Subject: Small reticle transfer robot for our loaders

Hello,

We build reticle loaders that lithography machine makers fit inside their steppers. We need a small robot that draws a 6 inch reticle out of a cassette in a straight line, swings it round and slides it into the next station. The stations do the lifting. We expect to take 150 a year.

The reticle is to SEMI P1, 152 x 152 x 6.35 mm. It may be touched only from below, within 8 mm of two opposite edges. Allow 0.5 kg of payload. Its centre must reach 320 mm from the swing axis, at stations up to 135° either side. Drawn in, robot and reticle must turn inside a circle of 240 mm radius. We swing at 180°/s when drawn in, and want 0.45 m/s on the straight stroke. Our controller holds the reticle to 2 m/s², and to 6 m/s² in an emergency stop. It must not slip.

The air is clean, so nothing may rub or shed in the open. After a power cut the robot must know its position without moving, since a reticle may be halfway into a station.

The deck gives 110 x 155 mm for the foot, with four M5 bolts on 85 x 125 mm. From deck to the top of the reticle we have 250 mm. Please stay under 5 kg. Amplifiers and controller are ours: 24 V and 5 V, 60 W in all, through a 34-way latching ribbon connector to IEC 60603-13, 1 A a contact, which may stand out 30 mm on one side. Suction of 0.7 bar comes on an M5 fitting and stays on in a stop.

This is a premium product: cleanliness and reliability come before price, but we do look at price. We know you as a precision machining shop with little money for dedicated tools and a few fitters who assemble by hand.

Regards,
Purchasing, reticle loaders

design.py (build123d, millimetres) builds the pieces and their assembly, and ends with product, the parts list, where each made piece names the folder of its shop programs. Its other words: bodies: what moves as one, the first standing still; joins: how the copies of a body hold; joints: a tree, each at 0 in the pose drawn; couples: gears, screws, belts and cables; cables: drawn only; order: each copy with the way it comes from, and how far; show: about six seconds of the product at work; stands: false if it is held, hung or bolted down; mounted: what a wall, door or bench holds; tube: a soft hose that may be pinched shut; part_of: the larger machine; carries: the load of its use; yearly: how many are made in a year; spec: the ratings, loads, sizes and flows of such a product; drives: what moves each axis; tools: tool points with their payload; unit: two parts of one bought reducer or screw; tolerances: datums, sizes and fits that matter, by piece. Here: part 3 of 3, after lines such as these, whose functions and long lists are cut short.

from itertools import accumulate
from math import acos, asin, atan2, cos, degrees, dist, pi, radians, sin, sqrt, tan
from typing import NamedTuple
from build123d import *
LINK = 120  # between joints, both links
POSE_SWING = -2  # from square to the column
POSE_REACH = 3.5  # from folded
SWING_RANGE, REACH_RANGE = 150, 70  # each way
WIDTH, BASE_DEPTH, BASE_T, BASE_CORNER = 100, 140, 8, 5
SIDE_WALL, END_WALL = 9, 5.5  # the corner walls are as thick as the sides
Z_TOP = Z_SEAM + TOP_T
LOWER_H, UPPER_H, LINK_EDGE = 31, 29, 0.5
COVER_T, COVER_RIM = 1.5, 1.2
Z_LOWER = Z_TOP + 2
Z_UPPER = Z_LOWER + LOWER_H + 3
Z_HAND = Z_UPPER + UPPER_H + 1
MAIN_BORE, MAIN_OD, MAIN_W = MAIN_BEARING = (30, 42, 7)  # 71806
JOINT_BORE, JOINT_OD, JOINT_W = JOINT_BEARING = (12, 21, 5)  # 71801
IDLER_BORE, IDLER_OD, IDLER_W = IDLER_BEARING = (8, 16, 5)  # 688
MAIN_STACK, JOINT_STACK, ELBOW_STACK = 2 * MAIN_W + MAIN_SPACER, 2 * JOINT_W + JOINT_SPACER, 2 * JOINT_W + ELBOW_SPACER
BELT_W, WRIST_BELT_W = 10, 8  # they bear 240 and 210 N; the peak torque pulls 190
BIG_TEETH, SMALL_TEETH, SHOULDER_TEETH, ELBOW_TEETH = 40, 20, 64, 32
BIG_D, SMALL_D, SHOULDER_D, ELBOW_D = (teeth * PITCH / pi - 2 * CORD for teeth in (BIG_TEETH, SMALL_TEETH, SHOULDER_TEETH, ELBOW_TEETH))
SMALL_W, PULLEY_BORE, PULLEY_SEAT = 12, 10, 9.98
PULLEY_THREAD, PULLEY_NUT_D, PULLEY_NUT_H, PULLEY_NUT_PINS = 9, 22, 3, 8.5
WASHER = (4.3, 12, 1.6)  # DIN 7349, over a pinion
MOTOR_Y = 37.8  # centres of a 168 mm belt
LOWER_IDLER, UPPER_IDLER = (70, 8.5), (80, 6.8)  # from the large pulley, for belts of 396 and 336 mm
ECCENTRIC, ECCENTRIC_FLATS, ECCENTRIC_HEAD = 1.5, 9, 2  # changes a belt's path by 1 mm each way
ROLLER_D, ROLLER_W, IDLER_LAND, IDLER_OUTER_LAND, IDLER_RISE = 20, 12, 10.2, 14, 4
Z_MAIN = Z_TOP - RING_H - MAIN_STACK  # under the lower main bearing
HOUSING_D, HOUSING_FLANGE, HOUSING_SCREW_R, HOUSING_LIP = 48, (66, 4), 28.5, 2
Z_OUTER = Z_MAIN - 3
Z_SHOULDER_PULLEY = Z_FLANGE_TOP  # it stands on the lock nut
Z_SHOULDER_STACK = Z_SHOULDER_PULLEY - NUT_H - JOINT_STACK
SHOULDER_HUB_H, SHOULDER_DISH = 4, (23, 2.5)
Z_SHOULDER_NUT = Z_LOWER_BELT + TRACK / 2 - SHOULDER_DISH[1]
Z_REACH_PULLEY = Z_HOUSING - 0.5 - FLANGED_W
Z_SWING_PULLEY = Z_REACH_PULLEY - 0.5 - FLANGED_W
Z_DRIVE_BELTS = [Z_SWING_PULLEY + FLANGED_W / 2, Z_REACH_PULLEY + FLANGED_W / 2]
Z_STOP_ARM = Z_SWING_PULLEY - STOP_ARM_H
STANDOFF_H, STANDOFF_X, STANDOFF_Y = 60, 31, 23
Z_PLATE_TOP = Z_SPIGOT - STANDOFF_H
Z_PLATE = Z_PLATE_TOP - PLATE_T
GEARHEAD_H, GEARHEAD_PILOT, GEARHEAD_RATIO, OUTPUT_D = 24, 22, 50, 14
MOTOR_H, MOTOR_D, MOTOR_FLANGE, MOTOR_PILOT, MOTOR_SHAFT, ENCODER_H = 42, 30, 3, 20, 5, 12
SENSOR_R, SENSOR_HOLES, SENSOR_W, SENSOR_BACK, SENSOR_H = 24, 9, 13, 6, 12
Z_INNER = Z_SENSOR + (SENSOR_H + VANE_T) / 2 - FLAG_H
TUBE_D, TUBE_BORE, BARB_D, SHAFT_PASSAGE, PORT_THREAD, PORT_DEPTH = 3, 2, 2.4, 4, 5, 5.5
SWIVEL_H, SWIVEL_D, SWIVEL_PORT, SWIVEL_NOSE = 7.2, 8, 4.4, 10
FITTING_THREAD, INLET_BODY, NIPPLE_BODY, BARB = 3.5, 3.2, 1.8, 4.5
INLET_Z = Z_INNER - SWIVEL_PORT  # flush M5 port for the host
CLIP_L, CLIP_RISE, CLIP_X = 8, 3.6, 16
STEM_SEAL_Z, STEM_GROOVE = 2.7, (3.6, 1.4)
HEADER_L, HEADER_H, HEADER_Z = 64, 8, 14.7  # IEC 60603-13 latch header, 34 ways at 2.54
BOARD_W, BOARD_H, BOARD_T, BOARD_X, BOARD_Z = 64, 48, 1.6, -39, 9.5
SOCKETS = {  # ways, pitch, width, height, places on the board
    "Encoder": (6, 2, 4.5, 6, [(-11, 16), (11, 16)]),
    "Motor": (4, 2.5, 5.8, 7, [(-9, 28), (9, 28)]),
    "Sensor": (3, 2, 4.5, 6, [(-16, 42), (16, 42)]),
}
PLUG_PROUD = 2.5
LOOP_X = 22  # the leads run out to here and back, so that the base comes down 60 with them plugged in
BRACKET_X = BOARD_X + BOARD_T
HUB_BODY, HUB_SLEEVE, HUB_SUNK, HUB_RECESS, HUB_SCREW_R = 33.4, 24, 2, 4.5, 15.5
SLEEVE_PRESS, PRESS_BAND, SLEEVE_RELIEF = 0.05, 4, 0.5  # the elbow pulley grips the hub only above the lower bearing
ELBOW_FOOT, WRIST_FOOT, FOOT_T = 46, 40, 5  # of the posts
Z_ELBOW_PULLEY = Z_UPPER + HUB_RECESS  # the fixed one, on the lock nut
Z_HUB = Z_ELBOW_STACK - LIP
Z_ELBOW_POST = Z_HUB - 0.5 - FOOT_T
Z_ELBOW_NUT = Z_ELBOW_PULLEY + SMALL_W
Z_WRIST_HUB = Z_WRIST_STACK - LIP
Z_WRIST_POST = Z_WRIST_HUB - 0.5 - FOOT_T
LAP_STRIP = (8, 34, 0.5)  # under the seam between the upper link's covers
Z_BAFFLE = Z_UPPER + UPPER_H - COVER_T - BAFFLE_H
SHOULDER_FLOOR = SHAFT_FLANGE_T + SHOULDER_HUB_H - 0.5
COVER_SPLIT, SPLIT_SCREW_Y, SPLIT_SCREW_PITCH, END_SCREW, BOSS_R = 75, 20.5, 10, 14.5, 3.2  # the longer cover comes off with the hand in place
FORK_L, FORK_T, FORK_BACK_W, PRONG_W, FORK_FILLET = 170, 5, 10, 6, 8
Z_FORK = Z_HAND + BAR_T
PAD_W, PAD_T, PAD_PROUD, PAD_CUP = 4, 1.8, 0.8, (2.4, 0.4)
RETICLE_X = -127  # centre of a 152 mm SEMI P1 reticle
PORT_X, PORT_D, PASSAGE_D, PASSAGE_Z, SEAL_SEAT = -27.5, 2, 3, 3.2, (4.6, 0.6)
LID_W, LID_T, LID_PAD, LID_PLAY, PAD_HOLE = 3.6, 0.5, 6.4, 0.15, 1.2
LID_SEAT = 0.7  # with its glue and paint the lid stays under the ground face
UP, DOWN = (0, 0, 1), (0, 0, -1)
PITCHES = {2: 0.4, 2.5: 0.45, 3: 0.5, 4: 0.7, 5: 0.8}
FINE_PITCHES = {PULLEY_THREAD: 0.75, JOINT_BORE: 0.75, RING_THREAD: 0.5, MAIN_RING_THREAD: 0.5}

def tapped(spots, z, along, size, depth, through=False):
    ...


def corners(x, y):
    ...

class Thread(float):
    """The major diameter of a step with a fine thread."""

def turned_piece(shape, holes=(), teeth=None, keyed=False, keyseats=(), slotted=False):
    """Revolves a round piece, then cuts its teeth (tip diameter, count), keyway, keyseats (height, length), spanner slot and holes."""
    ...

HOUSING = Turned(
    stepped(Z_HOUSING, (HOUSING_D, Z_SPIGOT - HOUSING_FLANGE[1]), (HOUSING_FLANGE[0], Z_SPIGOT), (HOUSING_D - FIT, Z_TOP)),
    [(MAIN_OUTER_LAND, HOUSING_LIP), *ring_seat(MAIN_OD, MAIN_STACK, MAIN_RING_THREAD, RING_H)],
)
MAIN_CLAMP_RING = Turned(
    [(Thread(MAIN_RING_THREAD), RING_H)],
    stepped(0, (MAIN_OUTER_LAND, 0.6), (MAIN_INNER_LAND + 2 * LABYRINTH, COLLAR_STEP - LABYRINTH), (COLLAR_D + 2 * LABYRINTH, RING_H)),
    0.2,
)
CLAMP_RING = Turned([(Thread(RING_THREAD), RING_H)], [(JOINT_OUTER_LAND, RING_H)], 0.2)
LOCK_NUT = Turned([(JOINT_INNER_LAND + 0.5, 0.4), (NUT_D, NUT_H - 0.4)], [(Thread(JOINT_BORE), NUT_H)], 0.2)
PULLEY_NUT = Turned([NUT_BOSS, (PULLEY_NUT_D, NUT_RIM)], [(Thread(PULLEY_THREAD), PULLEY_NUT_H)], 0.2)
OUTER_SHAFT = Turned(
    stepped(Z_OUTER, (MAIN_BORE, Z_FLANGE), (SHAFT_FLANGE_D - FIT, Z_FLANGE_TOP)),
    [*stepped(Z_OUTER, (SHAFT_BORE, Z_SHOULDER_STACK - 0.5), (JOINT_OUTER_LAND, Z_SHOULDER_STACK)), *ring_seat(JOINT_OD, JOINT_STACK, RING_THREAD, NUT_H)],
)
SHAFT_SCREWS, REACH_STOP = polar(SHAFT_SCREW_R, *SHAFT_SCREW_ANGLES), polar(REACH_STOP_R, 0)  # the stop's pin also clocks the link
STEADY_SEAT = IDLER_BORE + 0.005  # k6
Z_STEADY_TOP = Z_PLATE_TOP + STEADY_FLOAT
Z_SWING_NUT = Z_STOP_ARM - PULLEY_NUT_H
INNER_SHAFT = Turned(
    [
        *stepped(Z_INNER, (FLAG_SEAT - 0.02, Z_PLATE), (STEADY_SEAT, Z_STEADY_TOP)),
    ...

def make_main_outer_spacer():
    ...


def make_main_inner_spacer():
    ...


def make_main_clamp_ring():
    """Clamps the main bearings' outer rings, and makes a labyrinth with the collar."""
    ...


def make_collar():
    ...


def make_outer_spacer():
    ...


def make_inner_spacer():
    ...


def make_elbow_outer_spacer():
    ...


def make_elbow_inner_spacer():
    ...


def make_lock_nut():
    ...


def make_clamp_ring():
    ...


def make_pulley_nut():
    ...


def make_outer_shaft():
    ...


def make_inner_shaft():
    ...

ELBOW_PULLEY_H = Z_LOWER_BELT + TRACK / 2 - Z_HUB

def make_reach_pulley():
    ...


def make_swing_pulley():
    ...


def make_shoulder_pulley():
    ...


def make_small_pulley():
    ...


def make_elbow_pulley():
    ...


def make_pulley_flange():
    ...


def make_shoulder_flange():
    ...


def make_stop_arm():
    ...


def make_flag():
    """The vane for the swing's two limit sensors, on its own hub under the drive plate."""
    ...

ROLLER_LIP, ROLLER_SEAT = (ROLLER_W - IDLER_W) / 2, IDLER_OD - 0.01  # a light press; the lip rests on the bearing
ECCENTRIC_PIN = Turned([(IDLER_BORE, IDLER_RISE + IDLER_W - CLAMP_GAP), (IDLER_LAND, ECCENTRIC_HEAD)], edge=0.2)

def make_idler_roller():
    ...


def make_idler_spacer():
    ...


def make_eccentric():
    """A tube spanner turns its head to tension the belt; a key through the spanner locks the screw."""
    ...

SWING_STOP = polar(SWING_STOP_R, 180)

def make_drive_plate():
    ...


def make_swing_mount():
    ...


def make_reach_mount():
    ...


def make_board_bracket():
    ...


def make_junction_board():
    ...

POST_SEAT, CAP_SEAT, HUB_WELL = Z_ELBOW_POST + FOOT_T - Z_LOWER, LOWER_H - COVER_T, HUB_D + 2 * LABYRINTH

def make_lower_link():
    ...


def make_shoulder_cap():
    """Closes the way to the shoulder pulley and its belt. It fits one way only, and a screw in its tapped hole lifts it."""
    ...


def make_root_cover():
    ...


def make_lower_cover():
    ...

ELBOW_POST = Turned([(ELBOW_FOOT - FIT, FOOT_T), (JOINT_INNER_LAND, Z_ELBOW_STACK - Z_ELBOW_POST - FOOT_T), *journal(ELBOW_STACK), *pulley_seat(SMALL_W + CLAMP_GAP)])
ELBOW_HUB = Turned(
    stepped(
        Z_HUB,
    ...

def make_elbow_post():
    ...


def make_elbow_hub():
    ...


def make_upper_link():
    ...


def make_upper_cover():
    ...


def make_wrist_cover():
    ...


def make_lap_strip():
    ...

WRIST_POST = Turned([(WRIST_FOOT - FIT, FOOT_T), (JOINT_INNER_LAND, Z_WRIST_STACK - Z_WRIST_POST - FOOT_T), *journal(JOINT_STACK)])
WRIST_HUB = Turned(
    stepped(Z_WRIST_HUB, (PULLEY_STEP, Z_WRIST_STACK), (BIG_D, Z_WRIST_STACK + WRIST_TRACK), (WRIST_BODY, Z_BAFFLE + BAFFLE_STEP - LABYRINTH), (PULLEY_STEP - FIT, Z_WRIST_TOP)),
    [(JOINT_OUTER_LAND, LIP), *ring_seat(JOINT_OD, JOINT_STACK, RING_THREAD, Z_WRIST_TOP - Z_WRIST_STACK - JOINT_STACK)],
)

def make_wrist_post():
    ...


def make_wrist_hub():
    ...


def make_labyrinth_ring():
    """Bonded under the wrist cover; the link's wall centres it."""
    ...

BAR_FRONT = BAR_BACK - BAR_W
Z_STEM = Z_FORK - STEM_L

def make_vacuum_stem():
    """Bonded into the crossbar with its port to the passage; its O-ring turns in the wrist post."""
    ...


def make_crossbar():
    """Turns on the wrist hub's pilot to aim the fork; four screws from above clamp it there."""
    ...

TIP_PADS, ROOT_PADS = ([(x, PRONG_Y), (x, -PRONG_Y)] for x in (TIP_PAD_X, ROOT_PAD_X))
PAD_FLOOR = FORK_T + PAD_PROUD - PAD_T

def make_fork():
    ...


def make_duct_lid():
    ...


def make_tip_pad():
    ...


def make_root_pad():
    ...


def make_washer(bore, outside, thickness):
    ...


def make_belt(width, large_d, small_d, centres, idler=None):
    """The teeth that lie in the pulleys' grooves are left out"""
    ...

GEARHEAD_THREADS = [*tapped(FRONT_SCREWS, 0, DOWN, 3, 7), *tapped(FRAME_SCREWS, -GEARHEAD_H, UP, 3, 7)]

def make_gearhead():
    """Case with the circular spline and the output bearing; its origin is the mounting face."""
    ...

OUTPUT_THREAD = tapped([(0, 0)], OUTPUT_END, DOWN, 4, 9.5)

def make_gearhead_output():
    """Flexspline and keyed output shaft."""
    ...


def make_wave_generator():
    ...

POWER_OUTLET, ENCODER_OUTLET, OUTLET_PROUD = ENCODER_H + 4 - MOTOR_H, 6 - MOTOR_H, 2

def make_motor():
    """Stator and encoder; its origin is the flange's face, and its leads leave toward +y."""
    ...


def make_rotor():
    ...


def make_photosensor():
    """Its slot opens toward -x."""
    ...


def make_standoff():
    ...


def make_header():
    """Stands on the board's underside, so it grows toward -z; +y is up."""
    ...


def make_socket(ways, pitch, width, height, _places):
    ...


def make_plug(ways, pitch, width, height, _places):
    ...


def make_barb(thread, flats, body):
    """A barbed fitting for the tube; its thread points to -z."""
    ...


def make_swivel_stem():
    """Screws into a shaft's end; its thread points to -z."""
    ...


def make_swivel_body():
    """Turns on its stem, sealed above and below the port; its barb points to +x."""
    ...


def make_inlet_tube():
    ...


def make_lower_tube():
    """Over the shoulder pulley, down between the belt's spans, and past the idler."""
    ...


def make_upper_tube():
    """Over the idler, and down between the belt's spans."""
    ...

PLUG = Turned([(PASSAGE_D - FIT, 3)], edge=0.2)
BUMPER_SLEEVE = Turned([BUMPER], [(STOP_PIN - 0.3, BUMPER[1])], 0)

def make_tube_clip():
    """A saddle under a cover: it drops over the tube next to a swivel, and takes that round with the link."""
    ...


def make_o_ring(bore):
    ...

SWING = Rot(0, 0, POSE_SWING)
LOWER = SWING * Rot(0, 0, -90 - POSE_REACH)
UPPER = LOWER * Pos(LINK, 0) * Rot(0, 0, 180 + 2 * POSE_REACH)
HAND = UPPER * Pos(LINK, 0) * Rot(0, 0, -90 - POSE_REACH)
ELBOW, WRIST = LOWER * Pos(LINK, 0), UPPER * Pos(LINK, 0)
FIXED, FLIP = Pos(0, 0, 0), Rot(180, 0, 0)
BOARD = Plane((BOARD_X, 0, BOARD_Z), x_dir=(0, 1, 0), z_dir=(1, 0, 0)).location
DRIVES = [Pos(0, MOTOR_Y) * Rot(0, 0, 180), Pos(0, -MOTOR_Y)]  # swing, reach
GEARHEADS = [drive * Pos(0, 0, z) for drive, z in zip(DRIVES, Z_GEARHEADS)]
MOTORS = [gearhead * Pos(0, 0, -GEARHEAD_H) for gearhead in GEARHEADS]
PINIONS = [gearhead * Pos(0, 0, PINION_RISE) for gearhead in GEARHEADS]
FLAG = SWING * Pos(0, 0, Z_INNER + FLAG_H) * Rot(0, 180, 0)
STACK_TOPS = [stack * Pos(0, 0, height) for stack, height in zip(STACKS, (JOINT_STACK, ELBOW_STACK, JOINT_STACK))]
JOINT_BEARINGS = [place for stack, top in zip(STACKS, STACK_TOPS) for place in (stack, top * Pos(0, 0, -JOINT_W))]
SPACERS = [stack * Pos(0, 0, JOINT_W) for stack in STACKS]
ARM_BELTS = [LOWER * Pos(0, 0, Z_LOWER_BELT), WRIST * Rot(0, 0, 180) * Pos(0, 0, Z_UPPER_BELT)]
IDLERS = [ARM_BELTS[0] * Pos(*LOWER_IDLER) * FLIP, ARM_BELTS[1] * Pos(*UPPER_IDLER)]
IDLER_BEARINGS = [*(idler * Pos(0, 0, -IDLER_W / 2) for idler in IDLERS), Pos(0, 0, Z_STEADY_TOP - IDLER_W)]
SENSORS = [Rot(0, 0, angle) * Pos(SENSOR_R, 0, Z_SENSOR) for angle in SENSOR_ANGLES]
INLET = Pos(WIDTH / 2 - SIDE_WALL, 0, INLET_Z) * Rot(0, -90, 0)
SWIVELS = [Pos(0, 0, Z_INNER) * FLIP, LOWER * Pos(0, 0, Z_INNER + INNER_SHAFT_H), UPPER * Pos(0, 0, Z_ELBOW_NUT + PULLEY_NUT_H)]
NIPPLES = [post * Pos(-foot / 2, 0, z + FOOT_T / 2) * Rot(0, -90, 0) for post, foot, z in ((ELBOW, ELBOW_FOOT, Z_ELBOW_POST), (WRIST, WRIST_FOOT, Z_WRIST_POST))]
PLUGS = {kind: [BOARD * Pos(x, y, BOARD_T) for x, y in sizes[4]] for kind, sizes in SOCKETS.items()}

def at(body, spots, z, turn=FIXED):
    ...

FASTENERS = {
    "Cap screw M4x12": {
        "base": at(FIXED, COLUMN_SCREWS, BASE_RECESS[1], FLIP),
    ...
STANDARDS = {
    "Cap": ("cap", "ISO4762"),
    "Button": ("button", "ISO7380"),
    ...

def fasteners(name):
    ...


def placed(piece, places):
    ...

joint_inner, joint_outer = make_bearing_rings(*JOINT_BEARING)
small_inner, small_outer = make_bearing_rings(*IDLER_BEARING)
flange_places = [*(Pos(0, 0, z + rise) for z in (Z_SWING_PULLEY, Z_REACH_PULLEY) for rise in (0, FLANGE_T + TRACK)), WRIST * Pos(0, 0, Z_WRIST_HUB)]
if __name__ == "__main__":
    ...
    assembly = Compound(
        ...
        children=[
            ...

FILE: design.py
            Pos(0, 0, Z_MAIN + MAIN_W) * make_main_outer_spacer(),  # Main outer spacer-1
            Pos(0, 0, Z_MAIN + MAIN_W) * make_main_inner_spacer(),  # Main inner spacer-1
            Pos(0, 0, Z_MAIN + MAIN_STACK) * make_main_clamp_ring(),  # Main clamp ring-1
            Pos(0, 0, Z_MAIN + MAIN_STACK) * make_collar(),  # Collar-1
            LOWER * Pos(0, 0, Z_OUTER) * make_outer_shaft(),  # Outer shaft-1
            SWING * Pos(0, 0, Z_INNER) * make_inner_shaft(),  # Inner shaft-1
            *placed(joint_inner, JOINT_BEARINGS),  # Joint bearing inner
            *placed(joint_outer, JOINT_BEARINGS),  # Joint bearing outer
            *placed(make_inner_spacer(), SPACERS[::2]),  # Inner spacer
            *placed(make_outer_spacer(), SPACERS[::2]),  # Outer spacer
            SPACERS[1] * make_elbow_inner_spacer(),  # Elbow inner spacer-1
            SPACERS[1] * make_elbow_outer_spacer(),  # Elbow outer spacer-1
            *placed(make_lock_nut(), STACK_TOPS),  # Lock nut
            *placed(make_clamp_ring(), STACK_TOPS),  # Clamp ring
            *placed(small_inner, IDLER_BEARINGS),  # Small bearing inner
            *placed(small_outer, IDLER_BEARINGS),  # Small bearing outer
            LOWER * Pos(0, 0, Z_REACH_PULLEY) * make_reach_pulley(),  # Reach pulley-1
            SWING * Pos(0, 0, Z_SWING_PULLEY) * make_swing_pulley(),  # Swing pulley-1
            SWING * Pos(0, 0, Z_STOP_ARM) * make_stop_arm(),  # Stop arm-1
            SWING * Pos(0, 0, Z_SHOULDER_PULLEY) * make_shoulder_pulley(),  # Shoulder pulley-1
            Pos(0, 0, Z_SHOULDER_PULLEY + SHOULDER_HUB_H) * make_shoulder_flange(),  # Shoulder flange-1
            *placed(make_small_pulley(), [*PINIONS, ELBOW * Pos(0, 0, Z_ELBOW_PULLEY)]),  # Small pulley
            *placed(make_washer(*WASHER), [pinion * Pos(0, 0, SMALL_W) for pinion in PINIONS]),  # Washer
            *placed(make_pulley_nut(), [Pos(0, 0, Z_SWING_NUT), Pos(0, 0, Z_SHOULDER_NUT + PULLEY_NUT_H) * FLIP, ELBOW * Pos(0, 0, Z_ELBOW_NUT)]),  # Pulley nut
            *placed(make_pulley_flange(), flange_places),  # Pulley flange
            FLAG * make_flag(),  # Flag-1
            *placed(make_belt(BELT_W, BIG_D, SMALL_D, MOTOR_Y), [Pos(0, 0, z) * Rot(0, 0, turn) for z, turn in zip(Z_DRIVE_BELTS, (90, -90))]),  # Drive belt
            ARM_BELTS[0] * make_belt(BELT_W, SHOULDER_D, ELBOW_D, LINK, LOWER_IDLER),  # Arm belt-1
            ARM_BELTS[1] * make_belt(WRIST_BELT_W, BIG_D, SMALL_D, LINK, UPPER_IDLER),  # Wrist belt-1
            *placed(make_idler_roller(), [idler * Pos(0, 0, -ROLLER_W / 2) for idler in (IDLERS[0], IDLERS[1] * FLIP)]),  # Idler roller
            *placed(make_eccentric(), [idler * Pos(0, 0, IDLER_W / 2 + ECCENTRIC_HEAD - ECCENTRIC_PIN.height) for idler in IDLERS]),  # Eccentric
            *placed(make_idler_spacer(), [idler * Pos(0, 0, -IDLER_W / 2 - IDLER_RISE) for idler in IDLERS]),  # Idler spacer
            *placed(make_standoff(), at(FIXED, corners(STANDOFF_X, STANDOFF_Y), Z_PLATE_TOP)),  # Standoff
            Pos(0, 0, Z_PLATE) * make_drive_plate(),  # Drive plate-1
            DRIVES[0] * Pos(0, 0, Z_PLATE) * make_swing_mount(),  # Swing mount-1
            DRIVES[1] * Pos(0, 0, Z_PLATE) * make_reach_mount(),  # Reach mount-1
            *placed(make_gearhead(), GEARHEADS),  # Gearhead
            *placed(make_gearhead_output(), GEARHEADS),  # Gearhead output
            *placed(make_wave_generator(), GEARHEADS),  # Wave generator
            *placed(make_motor(), MOTORS),  # Motor
            *placed(make_rotor(), MOTORS),  # Rotor
            *placed(make_photosensor(), SENSORS),
            *placed(turned_piece(BUMPER_SLEEVE), at(FIXED, SWING_STOP, Z_PLATE_TOP) + at(LOWER, REACH_STOP, Z_LOWER + SHOULDER_FLOOR)),  # Bumper
            Pos(BRACKET_X, 0, BASE_T) * make_board_bracket(),  # Board bracket-1
            BOARD * make_junction_board(),  # Junction board-1
            BOARD * Pos(0, HEADER_Z - BOARD_Z) * make_header(),  # Header-1
            *placed(make_socket(*SOCKETS["Motor"]), PLUGS["Motor"]),  # Motor socket
            *placed(make_plug(*SOCKETS["Motor"]), PLUGS["Motor"]),  # Motor plug
            *placed(make_socket(*SOCKETS["Encoder"]), PLUGS["Encoder"]),  # Encoder socket
            *placed(make_plug(*SOCKETS["Encoder"]), PLUGS["Encoder"]),  # Encoder plug
            *placed(make_socket(*SOCKETS["Sensor"]), PLUGS["Sensor"]),  # Sensor socket
            *placed(make_plug(*SOCKETS["Sensor"]), PLUGS["Sensor"]),  # Sensor plug
            INLET * make_barb(PORT_THREAD, 7, INLET_BODY),  # Vacuum inlet-1
            *placed(make_swivel_stem(), SWIVELS),  # Swivel stem
            *placed(make_swivel_body(), SWIVELS),  # Swivel body
            *placed(make_tube_clip(), [swivel * Pos(CLIP_X, 0, SWIVEL_PORT + CLIP_RISE) * FLIP for swivel in SWIVELS[1:]]),  # Tube clip
            *placed(make_barb(3, 4, NIPPLE_BODY), NIPPLES),  # Hose nipple
            SWIVELS[0] * make_inlet_tube(),  # Inlet tube-1
            SWIVELS[1] * make_lower_tube(),  # Lower tube-1
            SWIVELS[2] * make_upper_tube(),  # Upper tube-1
            LOWER * Pos(0, 0, Z_LOWER) * make_lower_link(),  # Lower link-1
            LOWER * Pos(0, 0, Z_LOWER) * make_root_cover(),  # Root cover-1
            LOWER * Pos(0, 0, Z_LOWER) * make_lower_cover(),  # Lower cover-1
            LOWER * Pos(0, 0, Z_LOWER + CAP_SEAT) * make_shoulder_cap(),  # Shoulder cap-1
            ELBOW * Pos(0, 0, Z_ELBOW_POST) * make_elbow_post(),  # Elbow post-1
            UPPER * Pos(0, 0, Z_HUB) * make_elbow_hub(),  # Elbow hub-1
            UPPER * Pos(0, 0, Z_HUB) * make_elbow_pulley(),  # Elbow pulley-1
            UPPER * Pos(0, 0, Z_UPPER) * make_upper_link(),  # Upper link-1
            UPPER * Pos(0, 0, Z_UPPER + UPPER_H - COVER_T) * make_upper_cover(),  # Upper cover-1
            UPPER * Pos(0, 0, Z_UPPER + UPPER_H - COVER_T) * make_wrist_cover(),  # Wrist cover-1

            WRIST * Pos(0, 0, Z_BAFFLE) * make_labyrinth_ring(),  # Labyrinth ring-1
            UPPER * Pos(COVER_SPLIT, 0, Z_UPPER + UPPER_H - COVER_T - LAP_STRIP[2]) * make_lap_strip(),  # Lap strip-1
            WRIST * Pos(0, 0, Z_WRIST_POST) * make_wrist_post(),  # Wrist post-1
            HAND * Pos(0, 0, Z_WRIST_HUB) * make_wrist_hub(),  # Wrist hub-1
            HAND * Pos(0, 0, Z_HAND) * make_crossbar(),  # Crossbar-1
            HAND * Pos(0, 0, Z_STEM) * make_vacuum_stem(),  # Vacuum stem-1
            HAND * Pos(0, 0, Z_STEM + STEM_SEAL_Z) * make_o_ring(3.5),  # Stem seal-1
            HAND * Pos(BAR_FRONT, 0, Z_HAND + PASSAGE_Z) * Rot(0, 90, 0) * turned_piece(PLUG),  # Passage plug-1
            HAND * Pos(PORT_X, 0, Z_FORK + (LID_SEAT - LID_T - SEAL_SEAT[1]) / 2) * make_o_ring(2.5),  # Port seal-1
            HAND * Pos(0, 0, Z_FORK) * make_fork(),  # Fork-1
            HAND * Pos(0, 0, Z_FORK + LID_SEAT - LID_T) * make_duct_lid(),  # Duct lid-1
            *placed(make_tip_pad(), at(HAND, TIP_PADS, Z_FORK + PAD_FLOOR)),  # Tip pad
            *placed(make_root_pad(), at(HAND, ROOT_PADS, Z_FORK + PAD_FLOOR)),  # Root pad
            *fasteners("Cap screw M4x12"),  # Cap screw M4x12
            *fasteners("Cap screw M4x10"),  # Cap screw M4x10
            *fasteners("Cap screw M3x16"),  # Cap screw M3x16
            *fasteners("Cap screw M3x12"),  # Cap screw M3x12
            *fasteners("Cap screw M3x8"),  # Cap screw M3x8
            *fasteners("Cap screw M2x16"),  # Cap screw M2x16
            *fasteners("Button screw M2.5x5"),  # Button screw M2.5x5
            *fasteners("Button screw M2.5x8"),  # Button screw M2.5x8
            *fasteners("Button screw M3x5"),  # Button screw M3x5
            *fasteners("Button screw M3x20"),  # Button screw M3x20
            *fasteners("Countersunk screw M2x6"),  # Countersunk screw M2x6
            *fasteners("Countersunk screw M2.5x8"),  # Countersunk screw M2.5x8
            *fasteners("Countersunk screw M3x8"),  # Countersunk screw M3x8
            *fasteners("Countersunk screw M3x10"),  # Countersunk screw M3x10
            *fasteners("Countersunk screw M2.5x10"),  # Countersunk screw M2.5x10
            *fasteners("Set screw M3x4"),  # Set screw M3x4
            *fasteners("Set screw M3x6"),  # Set screw M3x6
            *fasteners("Dowel 3x6"),  # Dowel 3x6
            *fasteners("Dowel 3x12"),  # Dowel 3x12
            *fasteners("Stop pin 4x20"),  # Stop pin 4x20
            *fasteners("Key 3x3x16"),  # Key 3x3x16
            *fasteners("Key 3x3x10"),  # Key 3x3x10
            *fasteners("Key 3x3x8"),  # Key 3x3x8
        ]
    )


# ================================================================ product
def holding(*uses):
    """Names of the screws or pins with these uses."""
    names = []
    for name, groups in FASTENERS.items():
        each = [use for use, places in groups.items() for _ in places]
        names += [f"{name}-{k}" for k, use in enumerate(each, 1) if use in uses]
    return names


def copies(name, *numbers):
    return [f"{name}-{k}" for k in numbers]


def made(name, material, finish, **more):
    return {name: {"folder": name.lower().replace(" ", "_"), "material": material, "finish": finish, **more}}


def threads(holes):
    return [{"male": False, "d": h.tap, "pitch": PITCHES[h.tap], "from": h.at, "to": tuple(Vector(h.at) + Vector(h.along) * h.tap_depth)} for h in holes]


def fine_threads(shape):
    """The threads among a turned piece's steps."""
    found = []
    for male, steps in ((True, shape.outside), (False, shape.inside)):
        tops = accumulate(length for _, length in steps)
        found += [
            {"male": male, "d": float(d), "pitch": FINE_PITCHES[d], "from": [0, 0, top - length], "to": [0, 0, top]}
            for (d, length), top in zip(steps, tops)
            if isinstance(d, Thread)
        ]
    return found


def fitting(name, thread, grams):
    male = {"male": True, "d": thread, "pitch": PITCHES[thread], "from": [0, 0, 0], "to": [0, 0, -FITTING_THREAD]}
    return {"bought": name, "material": "stainless steel", "finish": STEEL, "grams": grams, "threads": [male]}


def sized(d, z, band):
    """A round seat on a turned piece's axis."""
    return {"at": [d / 2, 0, z], "size": band}


def point(place, x=0, y=0, z=0):
    return list((place * Pos(x, y, z)).position)


def way(place, x, y, z):
    return list(Vector(point(place, x, y, z)) - place.position)


def hinge(name, on, moves, place, z, **more):
    return {"name": name, "type": "hinge", "on": on, "moves": moves, "at": point(place, z=z), "axis": UP, **more}


def put(names, side=None, travel=None):
    names = [names] if isinstance(names, str) else names
    return {"put": names, "from": side, "travel": travel} if side else {"put": names}


def group(name, *steps):
    return {"group": name, "steps": list(steps)}


def threaded(name):
    """A belt or tube that is bent on its way in."""
    return {"put": [name], "in_place": "threaded"}


def bearing(name, k):
    return [f"{name} bearing inner-{k}", f"{name} bearing outer-{k}"]


def bearing_pair(joint, spacers, travel):
    """Steps that drop the two bearings of a joint, their spacers and the lock nut over its shaft."""
    return [
        put(bearing("Joint", 2 * joint - 1), UP, travel),
        *(put(spacer, UP, travel) for spacer in spacers),
        put(bearing("Joint", 2 * joint), UP, travel),
        put(f"Lock nut-{joint}", UP, travel),
    ]


def swivel(k, side):
    return put([f"Swivel stem-{k}", f"Swivel body-{k}"], side, 8)


def drive_unit(k, mount):
    return group(
        f"drive {k}",
        put([f"Gearhead-{k}", f"Gearhead output-{k}", f"Wave generator-{k}"]),
        put(holding(f"pinion key {k}"), way(DRIVES[k - 1], *OUT), 5),
        put(mount, UP, 50),
        put(holding(f"gearhead {k}"), UP, 12),
        put(f"Small pulley-{k}", UP, 15),
        put(f"Washer-{k}", UP, 5),
        put(holding(f"pinion {k}"), UP, 12),
        put([f"Motor-{k}", f"Rotor-{k}"], DOWN, 15),
        put(holding(f"motor {k}"), DOWN, 50),
    )


def lead(d, finish, *stations):
    return {"d": d, "finish": finish, "through": [["frame", list(spot), list(heading)] for spot, heading in stations]}


def plug_face(kind, k):
    return point(PLUGS[kind][k], z=SOCKETS[kind][3] + PLUG_PROUD)


def motor_lead(kind, drive, d, finish, outlet):
    """Out between the motors, round a level loop, and back on the other side to its plug."""
    side, bend = 1 if drive == 0 else -1, 3 * d + 0.5
    start = point(MOTORS[drive], 0, MOTOR_D / 2 + OUTLET_PROUD, outlet)
    across, z = (0, -side, 0), start[2]
    out, turn, back = (start[1] - side * k * bend for k in (1, 2, 3))
    loop = [((bend, out, z), OUT), ((LOOP_X, out, z), OUT), ((LOOP_X + bend, turn, z), across), ((LOOP_X, back, z), BACK), ((0, back, z), BACK)]
    return lead(d, finish, (start, across), *loop, (plug_face(kind, drive), BACK))


def sensor_lead(k):
    """Down the wall, along the base, and up to its plug."""
    start, end, bend = point(SENSORS[k], SENSOR_BACK / 2, 0, SENSOR_H / 2), plug_face("Sensor", k), 7
    wall, riser, lane, floor = WIDTH / 2 - SIDE_WALL - bend, end[0] + bend, end[1], BASE_T + 4
    run = [
        ((wall, lane, start[2] - 2 * bend), DOWN),
        ((wall, lane, floor + bend), DOWN),
        ((wall - bend, lane, floor), BACK),
        ((riser + 2 * bend, lane, floor), BACK),
        ((riser, lane, floor + 2 * bend), UP),
        ((riser, lane, end[2] - bend), UP),
    ]
    return lead(1.8, "grey plastic", (start, way(SENSORS[k], *OUT)), *run, (end, BACK))


OUT, BACK = (1, 0, 0), (-1, 0, 0)
ALUMINIUM, STAINLESS, SHEET, STAINLESS_SHEET = "aluminium 6061-T6", "stainless steel 303", "aluminium 5052-H32", "stainless steel 304"
DURAL = "aluminium 7075-T6"
SATIN, STEEL, BLACK = "aluminium", "stainless steel", "black paint"
MOTOR = "servo motor 24 V 20 W 3000 rpm 0.064 N m, 32 mm frame, with batteryless multi-turn absolute encoder"
GEARHEAD = "strain wave reducer size 8, 50:1, 1.8 N m, gearhead with keyed output shaft"
MAIN_PAIR = "angular contact ball bearing 71806, 30x42x7, shielded, of a matched pair with light preload"
JOINT_PAIR = "angular contact ball bearing 71801, 12x21x5, shielded, of a matched pair with light preload"
SWIVEL = "rotary elbow fitting M5 for 3 mm tube, for vacuum, with its gasket"
BELT_RATIO = BIG_TEETH / SMALL_TEETH
# The amplifiers limit the torque to this; motor, gearhead and pulleys would give 3.4 N m, and 5.6 at the peak.
DRIVE = {"rated": 2, "peak": 3.6, "brake": False}

product = {
    "name": "Reticle transfer robot",
    "yearly": 150,
    "part_of": "lithography stepper",
    "stands": False,
    "mounted": ["Base plate-1"],
    "pieces": {
        **made("Base plate", ALUMINIUM, SATIN),
        **made("Column", "aluminium 6063-T6", SATIN),
        **made("Top plate", ALUMINIUM, SATIN),
        **made("Service cover", SHEET, SATIN),
        **made("Bearing housing", ALUMINIUM, SATIN, threads=fine_threads(HOUSING)),
        **made("Main outer spacer", STAINLESS, STEEL),
        **made("Main inner spacer", STAINLESS, STEEL),
        **made("Main clamp ring", STAINLESS, STEEL, threads=fine_threads(MAIN_CLAMP_RING)),
        **made("Collar", ALUMINIUM, "black anodised aluminium"),
        **made("Outer shaft", STAINLESS, STEEL, threads=fine_threads(OUTER_SHAFT)),
        **made("Clamp ring", STAINLESS, STEEL, threads=fine_threads(CLAMP_RING)),
        **made("Inner shaft", STAINLESS, STEEL, threads=fine_threads(INNER_SHAFT)),
        **made("Inner spacer", STAINLESS, STEEL),
        **made("Outer spacer", STAINLESS, STEEL),
        **made("Elbow inner spacer", STAINLESS, STEEL),
        **made("Elbow outer spacer", STAINLESS, STEEL),
        **made("Lock nut", STAINLESS, STEEL, threads=fine_threads(LOCK_NUT)),
        **made("Pulley nut", STAINLESS, STEEL, threads=fine_threads(PULLEY_NUT)),
        **made("Reach pulley", DURAL, SATIN),
        **made("Swing pulley", DURAL, SATIN),
        **made("Shoulder pulley", DURAL, SATIN),
        **made("Small pulley", DURAL, SATIN),
        **made("Elbow pulley", DURAL, SATIN),
        **made("Pulley flange", STAINLESS_SHEET, STEEL),
        **made("Shoulder flange", STAINLESS_SHEET, STEEL),
        **made("Stop arm", STAINLESS, STEEL),
        **made("Flag", ALUMINIUM, "black anodised aluminium"),
        **made("Idler roller", ALUMINIUM, SATIN),
        **made("Eccentric", STAINLESS, STEEL),
        **made("Idler spacer", STAINLESS, STEEL),
        **made("Drive plate", ALUMINIUM, SATIN),
        **made("Swing mount", ALUMINIUM, SATIN),
        **made("Reach mount", ALUMINIUM, SATIN),
        **made("Board bracket", STAINLESS_SHEET, STEEL),
        **made("Junction board", "FR4", "green plastic"),
        **made("Lower link", ALUMINIUM, SATIN),
        **made("Root cover", SHEET, SATIN),
        **made("Lower cover", SHEET, SATIN),
        **made("Shoulder cap", SHEET, SATIN),
        **made("Elbow post", STAINLESS, STEEL, threads=fine_threads(ELBOW_POST)),
        **made("Elbow hub", STAINLESS, STEEL, threads=fine_threads(ELBOW_HUB)),
        **made("Upper link", ALUMINIUM, SATIN),
        **made("Upper cover", SHEET, SATIN),
        **made("Wrist cover", SHEET, SATIN),
        **made("Labyrinth ring", ALUMINIUM, SATIN),
        **made("Lap strip", STAINLESS_SHEET, STEEL),
        **made("Wrist post", STAINLESS, STEEL, threads=fine_threads(WRIST_POST)),
        **made("Wrist hub", DURAL, SATIN, threads=fine_threads(WRIST_HUB)),
        **made("Crossbar", ALUMINIUM, SATIN),
        **made("Vacuum stem", STAINLESS, STEEL),
        **made("Fork", "stainless steel 420", BLACK),
        **made("Duct lid", STAINLESS_SHEET, "dark grey paint"),
        **made("Tip pad", "PPSU", "black plastic"),
        **made("Root pad", "PPSU", "black plastic"),
        "Main bearing inner": {"bought": MAIN_PAIR, "material": "steel", "finish": "steel", "grams": 10},
        "Main bearing outer": {"bought": MAIN_PAIR, "material": "steel", "finish": "steel", "grams": 15},
        "Joint bearing inner": {"bought": JOINT_PAIR, "material": "steel", "finish": "steel", "grams": 2.2},
        "Joint bearing outer": {"bought": JOINT_PAIR, "material": "steel", "finish": "steel", "grams": 3.8},
        "Small bearing inner": {"bought": "BEARING 688"},
        "Small bearing outer": {"bought": "BEARING 688"},
        "Drive belt": {"bought": "timing belt AT3, 10 x 168, polyurethane with steel cord", "material": "rubber", "finish": "black rubber", "grams": 4},
        "Arm belt": {"bought": "timing belt AT3, 10 x 396, polyurethane with steel cord", "material": "rubber", "finish": "black rubber", "grams": 9},
        "Wrist belt": {"bought": "timing belt AT3, 8 x 336, polyurethane with steel cord", "material": "rubber", "finish": "black rubber", "grams": 6},
        "Standoff": {
            "bought": "hexagon standoff M4x60, male and female",
            "material": "stainless steel",
            "finish": STEEL,
            "grams": 19,
            "threads": [*threads(tapped([(0, 0)], 0, UP, 4, 9)), {"male": True, "d": 4, "pitch": PITCHES[4], "from": [0, 0, STANDOFF_H], "to": [0, 0, STANDOFF_H + 6]}],
        },
        "Gearhead": {"bought": GEARHEAD, "material": "steel", "finish": "steel", "grams": 95, "threads": threads(GEARHEAD_THREADS)},
        "Gearhead output": {"bought": GEARHEAD, "material": "steel", "finish": "steel", "grams": 30, "threads": threads(OUTPUT_THREAD)},
        "Wave generator": {"bought": GEARHEAD, "material": "steel", "finish": "steel", "grams": 8},
        "Motor": {"bought": MOTOR, "material": "steel", "finish": BLACK, "grams": 130},
        "Rotor": {"bought": MOTOR, "material": "steel", "finish": "steel", "grams": 28},
        "Photosensor": {"bought": "slotted photosensor 24 V 15 mA, NPN, 5 mm slot", "material": "PBT-GF30", "finish": "black plastic", "grams": 3},
        "Bumper": {"bought": "urethane sleeve 4x10x12, 90 Shore A", "material": "rubber", "finish": "#b8862b plastic", "grams": 0.9},
        "Washer": {"bought": "thick washer DIN 7349, 4.3x12x1.6", "material": "stainless steel", "finish": STEEL, "grams": 1.2},
        "Tube clip": {"bought": "self-adhesive clip for 3 mm tube", "material": "PA6", "finish": "white plastic", "grams": 0.3},
        "Header": {"bought": "latch header connector IEC 60603-13, 34 ways, 1 A a contact", "material": "PBT-GF30", "finish": "black plastic", "grams": 9},
        **{
            f"{kind} {half}": {"bought": f"JST {series} connector, {SOCKETS[kind][0]} ways", "material": "PA6", "finish": "white plastic", "grams": 0.4}
            for kind, series in (("Motor", "XH 3 A"), ("Encoder", "PH 2 A"), ("Sensor", "PH 2 A"))
            for half in ("socket", "plug")
        },
        "Vacuum inlet": fitting("barb fitting M5 for 3 mm tube, with its gasket", PORT_THREAD, 1.5),
        "Hose nipple": fitting("barb fitting M3 for 3 mm tube, with thread sealant", 3, 0.4),
        "Swivel stem": fitting(SWIVEL, PORT_THREAD, 1.3),
        "Swivel body": {"bought": SWIVEL, "material": "stainless steel", "finish": STEEL, "grams": 1.7},
        **{
            f"{run} tube": {"bought": "antistatic polyurethane tube 3 x 2", "material": "TPU", "finish": "#2b3a55 plastic", "grams": grams, "tube": TUBE_D}
            for run, grams in (("Inlet", 0.2), ("Lower", 0.5), ("Upper", 0.5))
        },
        "Passage plug": {"bought": "blanking plug 3x3", "material": "aluminium", "finish": SATIN, "grams": 0.1},
        "Port seal": {"bought": "ORING 2.5x1", "material": "rubber FKM"},
        "Stem seal": {"bought": "ORING 3.5x1", "material": "rubber FKM"},
        **{name: {"bought": f"{STANDARDS[name.split()[0]][1]} {name.split()[-1]}", "material": "stainless steel", "finish": STEEL} for name in FASTENERS},
    },
    "tolerances": {
        "Bearing housing": {"features": [sized(MAIN_OD, HOUSING_LIP + MAIN_W, "JS6")]},
        "Outer shaft": {"features": [sized(MAIN_BORE, MAIN_W, "h6"), sized(JOINT_OD, Z_SHOULDER_STACK + JOINT_W - Z_OUTER, "JS6")]},
        "Inner shaft": {"features": [sized(JOINT_BORE, Z_SHOULDER_STACK + JOINT_W - Z_INNER, "h6"), sized(STEADY_SEAT, Z_STEADY_TOP - IDLER_W / 2 - Z_INNER, "js6")]},
        "Idler roller": {"features": [sized(ROLLER_SEAT, ROLLER_W / 2, [-0.01, 0.002])]},
        "Elbow post": {"features": [sized(JOINT_BORE, FOOT_T + JOINT_W, "h6")]},
        "Elbow hub": {"features": [sized(JOINT_OD, JOINT_W, "H6"), sized(HUB_SLEEVE + SLEEVE_PRESS, ELBOW_PULLEY_H - PRESS_BAND / 2, "h6")]},
        "Elbow pulley": {"features": [sized(HUB_SLEEVE, ELBOW_PULLEY_H / 2, "H6")]},
        "Wrist post": {"features": [sized(JOINT_BORE, FOOT_T + JOINT_W, "h6")]},
        "Wrist hub": {"features": [sized(JOINT_OD, JOINT_W, "JS6")]},
    },
    "bodies": {
        "frame": ["Base plate-1"],
        "swing": [
            "Inner shaft-1", "Swing pulley-1", "Stop arm-1", "Shoulder pulley-1", "Shoulder flange-1", "Flag-1", "Inner spacer-1", "Lock nut-1", "Small bearing inner-3",
            *copies("Joint bearing inner", 1, 2), *copies("Pulley flange", 1, 2), *copies("Pulley nut", 1, 2), *copies("Swivel stem", 1, 2),
            *holding("flag", "swing key", "shoulder key"),
        ],
        "lower link": [
            "Lower link-1", "Root cover-1", "Lower cover-1", "Shoulder cap-1", "Outer shaft-1", "Clamp ring-1", "Collar-1", "Main inner spacer-1", "Reach pulley-1",
            "Outer spacer-1", "Elbow post-1", "Elbow inner spacer-1", "Lock nut-2", "Small pulley-3", "Pulley nut-3", "Arm belt-1", "Eccentric-1", "Idler spacer-1",
            "Small bearing inner-1", "Bumper-2", "Swivel body-2", "Tube clip-1", "Hose nipple-1", "Lower tube-1", "Swivel stem-3",
            *copies("Main bearing inner", 1, 2), *copies("Joint bearing outer", 1, 2), *copies("Joint bearing inner", 3, 4), *copies("Pulley flange", 3, 4),
            *holding("lower idler", "elbow post", "reach pulley", "root cover", "lower cover", "lower link", "shoulder cap"),
            *holding("post dowel", "reach stop", "pulley dowel", "elbow key"),
        ],
        "upper link": [
            "Upper link-1", "Upper cover-1", "Wrist cover-1", "Labyrinth ring-1", "Elbow hub-1", "Elbow pulley-1", "Elbow outer spacer-1", "Clamp ring-2", "Wrist post-1",
            "Inner spacer-2", "Lock nut-3", "Wrist belt-1", "Eccentric-2", "Idler spacer-2", "Small bearing inner-2", "Swivel body-3", "Tube clip-2", "Hose nipple-2",
            "Upper tube-1", "Lap strip-1",
            *copies("Joint bearing outer", 3, 4), *copies("Joint bearing inner", 5, 6),
            *holding("upper idler", "wrist post", "upper cover", "wrist cover", "upper link", "hub dowel"),
        ],
        "hand": [
            "Wrist hub-1", "Pulley flange-5", "Outer spacer-2", "Clamp ring-3", "Crossbar-1", "Vacuum stem-1", "Stem seal-1", "Passage plug-1", "Port seal-1",
            "Fork-1", "Duct lid-1", *copies("Joint bearing outer", 5, 6), *copies("Tip pad", 1, 2), *copies("Root pad", 1, 2),
            *holding("fork", "crossbar", "fork dowels"),
        ],
        "swing pinion": ["Gearhead output-1", "Small pulley-1", "Washer-1", *holding("pinion 1", "pinion key 1")],
        "reach pinion": ["Gearhead output-2", "Small pulley-2", "Washer-2", *holding("pinion 2", "pinion key 2")],
        "swing rotor": ["Rotor-1", "Wave generator-1"],
        "reach rotor": ["Rotor-2", "Wave generator-2"],
        "lower idler": ["Idler roller-1", "Small bearing outer-1"],
        "upper idler": ["Idler roller-2", "Small bearing outer-2"],
    },
    "joins": [
        *([f"Pulley flange-{k}", f"{pulley}-1", "glue"] for k, pulley in enumerate((*2 * ["Swing pulley"], *2 * ["Reach pulley"], "Wrist hub"), 1)),
        ["Shoulder flange-1", "Shoulder pulley-1", "glue"],
        ["Elbow pulley-1", "Elbow hub-1", "press"],
        *(
            [pin, f"{piece}-1", "press"]
            for use, piece in (
                ("column dowels", "Base plate"), ("post dowel", "Lower link"), ("hub dowel", "Elbow hub"), ("fork dowels", "Crossbar"),
                ("swing stop", "Drive plate"), ("reach stop", "Outer shaft"), ("pulley dowel", "Outer shaft"),
            )
            for pin in holding(use)
        ),
        *([f"Bumper-{k}", pin, "press"] for k, pin in enumerate(holding("swing stop", "reach stop"), 1)),
        *(
            [f"{run} tube-1", barb, "press"]
            for k, (run, far) in enumerate((("Inlet", "Vacuum inlet-1"), ("Lower", "Hose nipple-1"), ("Upper", "Hose nipple-2")), 1)
            for barb in (f"Swivel body-{k}", far)
        ),
        ["Tube clip-1", "Shoulder cap-1", "glue"],
        ["Tube clip-2", "Upper cover-1", "glue"],
        ["Labyrinth ring-1", "Wrist cover-1", "glue"],
        ["Lap strip-1", "Wrist cover-1", "glue"],
        ["Small bearing inner-3", "Inner shaft-1", "press"],
        *([f"Small bearing outer-{k}", f"Idler roller-{k}", "press"] for k in (1, 2)),
        *([f"Wave generator-{k}", f"Rotor-{k}", "glue"] for k in (1, 2)),
        ["Header-1", "Junction board-1", "solder"],
        *([f"{kind} socket-{k + 1}", "Junction board-1", "solder"] for kind, places in PLUGS.items() for k in range(len(places))),
        *([name, "Fork-1", "glue"] for name in ("Duct lid-1", *copies("Tip pad", 1, 2), *copies("Root pad", 1, 2))),
        ["Vacuum stem-1", "Crossbar-1", "glue"],
        ["Passage plug-1", "Crossbar-1", "glue"],
    ],
    "joints": [
        hinge("swing", "frame", "swing", FIXED, Z_TOP, range=[-SWING_RANGE - POSE_SWING, SWING_RANGE - POSE_SWING]),
        hinge("shoulder", "swing", "lower link", FIXED, Z_LOWER, range=[POSE_REACH - REACH_RANGE, POSE_REACH + REACH_RANGE]),
        hinge("elbow", "lower link", "upper link", ELBOW, Z_UPPER, range=[-2 * (POSE_REACH + REACH_RANGE), 2 * (REACH_RANGE - POSE_REACH)]),
        hinge("wrist", "upper link", "hand", WRIST, Z_HAND, range=[POSE_REACH - REACH_RANGE, POSE_REACH + REACH_RANGE]),
        hinge("swing pinion", "frame", "swing pinion", GEARHEADS[0], 0),
        hinge("reach pinion", "frame", "reach pinion", GEARHEADS[1], 0),
        hinge("swing rotor", "frame", "swing rotor", MOTORS[0], 0),
        hinge("reach rotor", "frame", "reach rotor", MOTORS[1], 0),
        hinge("lower idler", "lower link", "lower idler", IDLERS[0], 0),
        hinge("upper idler", "upper link", "upper idler", IDLERS[1], 0),
    ],
    "couples": [
        # Each arm belt is open and rides in the link that turns, about a pulley that stands: so both ratios are negative.
        {"follows": "elbow", "drive": "shoulder", "ratio": -SHOULDER_TEETH / ELBOW_TEETH, "between": ["Elbow pulley-1", "Shoulder pulley-1"], "belt": "Arm belt-1"},
        {"follows": "wrist", "drive": "elbow", "ratio": -1 / BELT_RATIO, "between": ["Wrist hub-1", "Small pulley-3"], "belt": "Wrist belt-1"},
        {"follows": "swing pinion", "drive": "swing", "ratio": BELT_RATIO, "between": ["Small pulley-1", "Swing pulley-1"], "belt": "Drive belt-1"},
        {"follows": "reach pinion", "drive": "shoulder", "ratio": BELT_RATIO, "between": ["Small pulley-2", "Reach pulley-1"], "belt": "Drive belt-2"},
        {"follows": "swing rotor", "drive": "swing pinion", "ratio": -GEARHEAD_RATIO, "between": ["Wave generator-1", "Gearhead output-1"], "unit": True},
        {"follows": "reach rotor", "drive": "reach pinion", "ratio": -GEARHEAD_RATIO, "between": ["Wave generator-2", "Gearhead output-2"], "unit": True},
        {"follows": "lower idler", "drive": "elbow", "between": ["Idler roller-1", "Elbow pulley-1"], "belt": "Arm belt-1", "crossed": True},
        {"follows": "upper idler", "drive": "wrist", "between": ["Idler roller-2", "Wrist hub-1"], "belt": "Wrist belt-1", "crossed": True},
    ],
    # The controller swings at full speed only with the arm folded. It holds the reticle to 2 m/s2, and to 6 in a stop; the cups let go at 7.
    "drives": [
        {"joint": "swing", "by": ["Motor-1", "Rotor-1"], "speed": 180, **DRIVE},
        {"joint": "shoulder", "by": ["Motor-2", "Rotor-2"], "speed": 120, "with": "swing", **DRIVE},
    ],
    "tools": [{"on": "Fork-1", "at": point(HAND, RETICLE_X, 0, Z_FORK + FORK_T + PAD_PROUD), "payload_kg": 0.5}],
    "carries": [{"on": [*copies("Tip pad", 1, 2), *copies("Root pad", 1, 2)], "newtons": 5}],
    # The amplifiers, the controller, the vacuum valve and the stop circuit are in the host; all wires come through the header.
    #   motor phases, 24 V, 1.2 A rated and 2 A peak, two contacts each: host amplifiers -> J2, J3 -> swing and reach motor leads
    #   5 V, 0.3 A: host controller -> J4, J5 -> swing and reach encoders; a clock and a data pair for each. Both motors are wired alike.
    #     The encoders are absolute, so swing and reach (their difference) are known at power-up, and no homing move is made.
    #   24 V, 0.03 A: host supply -> fuse F1 -> J6, J7 -> the swing's two limit sensors; their outputs to its inputs
    #   earth: header -> motor frames, and the board's screws -> bracket -> bare threads in the base plate
    #   The host's stop button ramps both amplifiers down, cuts them, and leaves the vacuum on; its cabinet guards the arm. Gravity drives no axis, so there are no brakes.
    "cables": [
        *(motor_lead("Motor", k, 3, "black rubber", POWER_OUTLET) for k in (0, 1)),
        *(motor_lead("Encoder", k, 2.6, "grey plastic", ENCODER_OUTLET) for k in (0, 1)),
        *map(sensor_lead, (0, 1)),
    ],
    "order": [
        group(
            "spindle",
            put("Inner shaft-1"),
            *bearing_pair(1, ("Inner spacer-1", "Outer spacer-1"), 45),
            put("Outer shaft-1", DOWN, 105),
            put("Clamp ring-1", UP, 25),
            *(put(holding(use), way(SWING, *OUT), 5) for use in ("swing key", "shoulder key")),
            put(holding("pulley dowel"), DOWN, 8),
            put(holding("reach stop"), UP, 8),
            put("Collar-1", DOWN, 40),
        ),
        *(
            group(f"idler {k}", put(f"Idler roller-{k}"), put(bearing("Small", k), DOWN, 10), put(f"Eccentric-{k}", head, 15), put(f"Idler spacer-{k}", foot, 5))
            for k, head, foot in ((1, DOWN, UP), (2, UP, DOWN))
        ),
        group("reach pulley", put("Reach pulley-1"), put("Pulley flange-3", DOWN, 4), put("Pulley flange-4", UP, 8)),
        group("swing pulley", put("Swing pulley-1"), put("Pulley flange-1", DOWN, 4), put("Pulley flange-2", UP, 4)),
        group("shoulder pulley", put("Shoulder pulley-1"), put("Shoulder flange-1", DOWN, 8)),
        group("elbow hub", put("Elbow hub-1"), put("Elbow pulley-1", DOWN, 15), put(holding("hub dowel"), UP, 6)),
        group("wrist hub", put("Wrist hub-1"), put("Pulley flange-5", DOWN, 5)),
        group("elbow post", put("Elbow post-1"), put("Hose nipple-1", way(ELBOW, *BACK), 6)),
        group("wrist post", put("Wrist post-1"), put("Hose nipple-2", way(WRIST, *BACK), 6)),
        group("shoulder cap", put("Shoulder cap-1"), put("Tube clip-1", DOWN, 5)),
        group("upper cover", put("Upper cover-1"), put("Tube clip-2", DOWN, 5)),
        group("wrist cover", put("Wrist cover-1"), put(["Labyrinth ring-1", "Lap strip-1"], DOWN, 5)),
        group("lower link", put("Lower link-1"), put(holding("post dowel"), DOWN, 15), put("Root cover-1", DOWN, 5), put(holding("root cover"), DOWN, 10)),
        group("column", put("Column-1"), put("Vacuum inlet-1", BACK, 8)),
        group(
            "upper link",
            put("Upper link-1"),
            put("@wrist post", UP, 30),
            put(holding("wrist post"), DOWN, 12),
            put("@wrist hub", UP, 25),
            *bearing_pair(3, ("Inner spacer-2", "Outer spacer-2"), 25),
            put("Clamp ring-3", UP, 10),
        ),
        group(
            "crossbar",
            put("Crossbar-1"),
            put("Vacuum stem-1", DOWN, 8),
            put("Stem seal-1", DOWN, 5),
            put("Passage plug-1", way(HAND, *BACK), 5),
            put(holding("fork dowels"), UP, 6),
        ),
        group("fork", put("Fork-1"), put("Duct lid-1", DOWN, 3), put([*copies("Tip pad", 1, 2), *copies("Root pad", 1, 2)], UP, 3)),
        drive_unit(1, "Swing mount-1"),
        drive_unit(2, "Reach mount-1"),
        group(
            "drives",
            put("Drive plate-1"),
            put(holding("swing stop"), UP, 10),
            put("Bumper-1", UP, 15),
            put(copies("Photosensor", 1, 2), DOWN, 5),
            put(holding("sensors"), DOWN, 20),
            *(put(f"@drive {k}", way(DRIVES[k - 1], 0, -1, 0), 25) for k in (1, 2)),
        ),
        group(
            "board",
            put("Junction board-1"),
            put("Header-1", (-1, 0, 0), 8),
            # The plugs are crimped to their leads, and go in while the base hangs under the column
            *(put([f"{kind} socket-{k + 1}", f"{kind} plug-{k + 1}"], (1, 0, 0), 8) for kind, places in PLUGS.items() for k in range(len(places))),
        ),
        group(
            "base",
            put("Base plate-1"),
            put(holding("column dowels"), UP, 6),
            put("Board bracket-1", UP, 10),
            put(holding("bracket"), UP, 12),
            put("@board", (-1, 0, 0), 25),
            put(holding("board"), (-1, 0, 0), 10),
        ),
        put("Bearing housing-1"),
        put(bearing("Main", 1), UP, 35),
        put("Main inner spacer-1", UP, 30),
        put("Main outer spacer-1", UP, 30),
        put(bearing("Main", 2), UP, 15),
        put("Main clamp ring-1", UP, 8),
        put("Top plate-1", UP, 18),
        put(holding("housing"), DOWN, 30),
        put("@spindle", UP, 100),
        put("@reach pulley", DOWN, 65),
        put(holding("reach pulley"), DOWN, 40),
        put("@swing pulley", DOWN, 50),
        put("Stop arm-1", DOWN, 35),
        put("Pulley nut-1", DOWN, 25),
        put(bearing("Small", 3), DOWN, 20),
        put(copies("Standoff", 1, 2, 3, 4), DOWN, 10),
        *map(threaded, copies("Drive belt", 2, 1)),
        put("@drives", DOWN, 70),  # with both mounts slid in
        put(holding("drive plate"), DOWN, 15),  # tightened once the steady bearing has centred the plate
        *(put(holding(f"jacks {k}"), way(DRIVES[k - 1], 0, -1, 0), 8) for k in (1, 2)),  # they draw the belts taut
        put(holding("mounts"), DOWN, 15),
        put("Flag-1", DOWN, 12),
        put(holding("flag"), way(FLAG, *OUT), 7),
        swivel(1, DOWN),
        put("@column", DOWN, 130),
        put(holding("top plate"), UP, 15),
        threaded("Inlet tube-1"),
        put("@base", DOWN, 55),
        put(holding("base"), DOWN, 20),
        put("@lower link", UP, 30),
        put(holding("lower link"), UP, 30),
        put("Bumper-2", UP, 25),
        put("@shoulder pulley", UP, 30),
        put("Pulley nut-2", UP, 15),
        swivel(2, UP),
        threaded("Arm belt-1"),  # down over the shoulder pulley, which has no upper flange, and on through the link
        put("@elbow hub", UP, 25),
        put("@elbow post", DOWN, 60),
        put(holding("elbow post"), DOWN, 20),
        *bearing_pair(2, ("Elbow inner spacer-1", "Elbow outer spacer-1"), 45),
        put("Clamp ring-2", UP, 20),
        put(holding("elbow key"), way(ELBOW, *OUT), 5),
        put("@idler 1", DOWN, 25),
        put(holding("lower idler"), DOWN, 28),
        threaded("Lower tube-1"),
        put("@shoulder cap", UP, 12),
        put(holding("shoulder cap"), UP, 12),
        {"put": ["Lower cover-1"], "path": [[0, 0, -COVER_T - 0.2], way(LOWER, 10, 0, 0), [0, 0, -10]]},
        put(holding("lower cover"), DOWN, 10),
        put("@upper link", UP, 25),
        put(holding("upper link"), UP, 30),
        put("Small pulley-3", UP, 25),
        put("Wrist belt-1", UP, 25),
        put("Pulley nut-3", UP, 15),
        swivel(3, UP),
        put("@idler 2", UP, 25),
        put(holding("upper idler"), UP, 25),
        threaded("Upper tube-1"),
        put("@wrist cover", UP, 12),
        put(holding("wrist cover"), UP, 10),
        put("@upper cover", UP, 12),
        put(holding("upper cover"), UP, 10),
        put("@crossbar", UP, 12),
        put(holding("crossbar"), UP, 15),  # tightened once the fork is aimed
        put("Port seal-1", UP, 4),
        put("@fork", UP, 8),
        put(holding("fork"), UP, 12),
        put("Service cover-1", (0, -1, 0), 15),
        put("Service cover-2", (0, 1, 0), 15),
        put(holding("panels")[:2], (0, -1, 0), 10),
        put(holding("panels")[2:], (0, 1, 0), 10),
    ],
    "show": [
        {"move": {"shoulder": POSE_REACH - REACH_RANGE}, "seconds": 1},
        {"move": {"shoulder": 30}, "seconds": 1.3},
        {"move": {"swing": -90 - POSE_SWING}, "seconds": 1},
        {"move": {"shoulder": POSE_REACH - REACH_RANGE}, "seconds": 1.3},
        {"move": {"shoulder": 0}, "seconds": 1},
        {"move": {"swing": 0}, "seconds": 1},
    ],
    "spec": {
        "grams": 4200,
        "volts": 24,
        "watts": 60,
        # The four cups hold with 9.7 N. The 0.7 bar is suction, below the room's air
        "flows": [{"of": "air", "bar": 0.7, "in": point(HAND, x, y, Z_FORK + PAD_FLOOR + 0.7), "out": [WIDTH / 2 - 1, 0, INLET_Z], "bore": 1} for x, y in TIP_PADS + ROOT_PADS],
    },
}
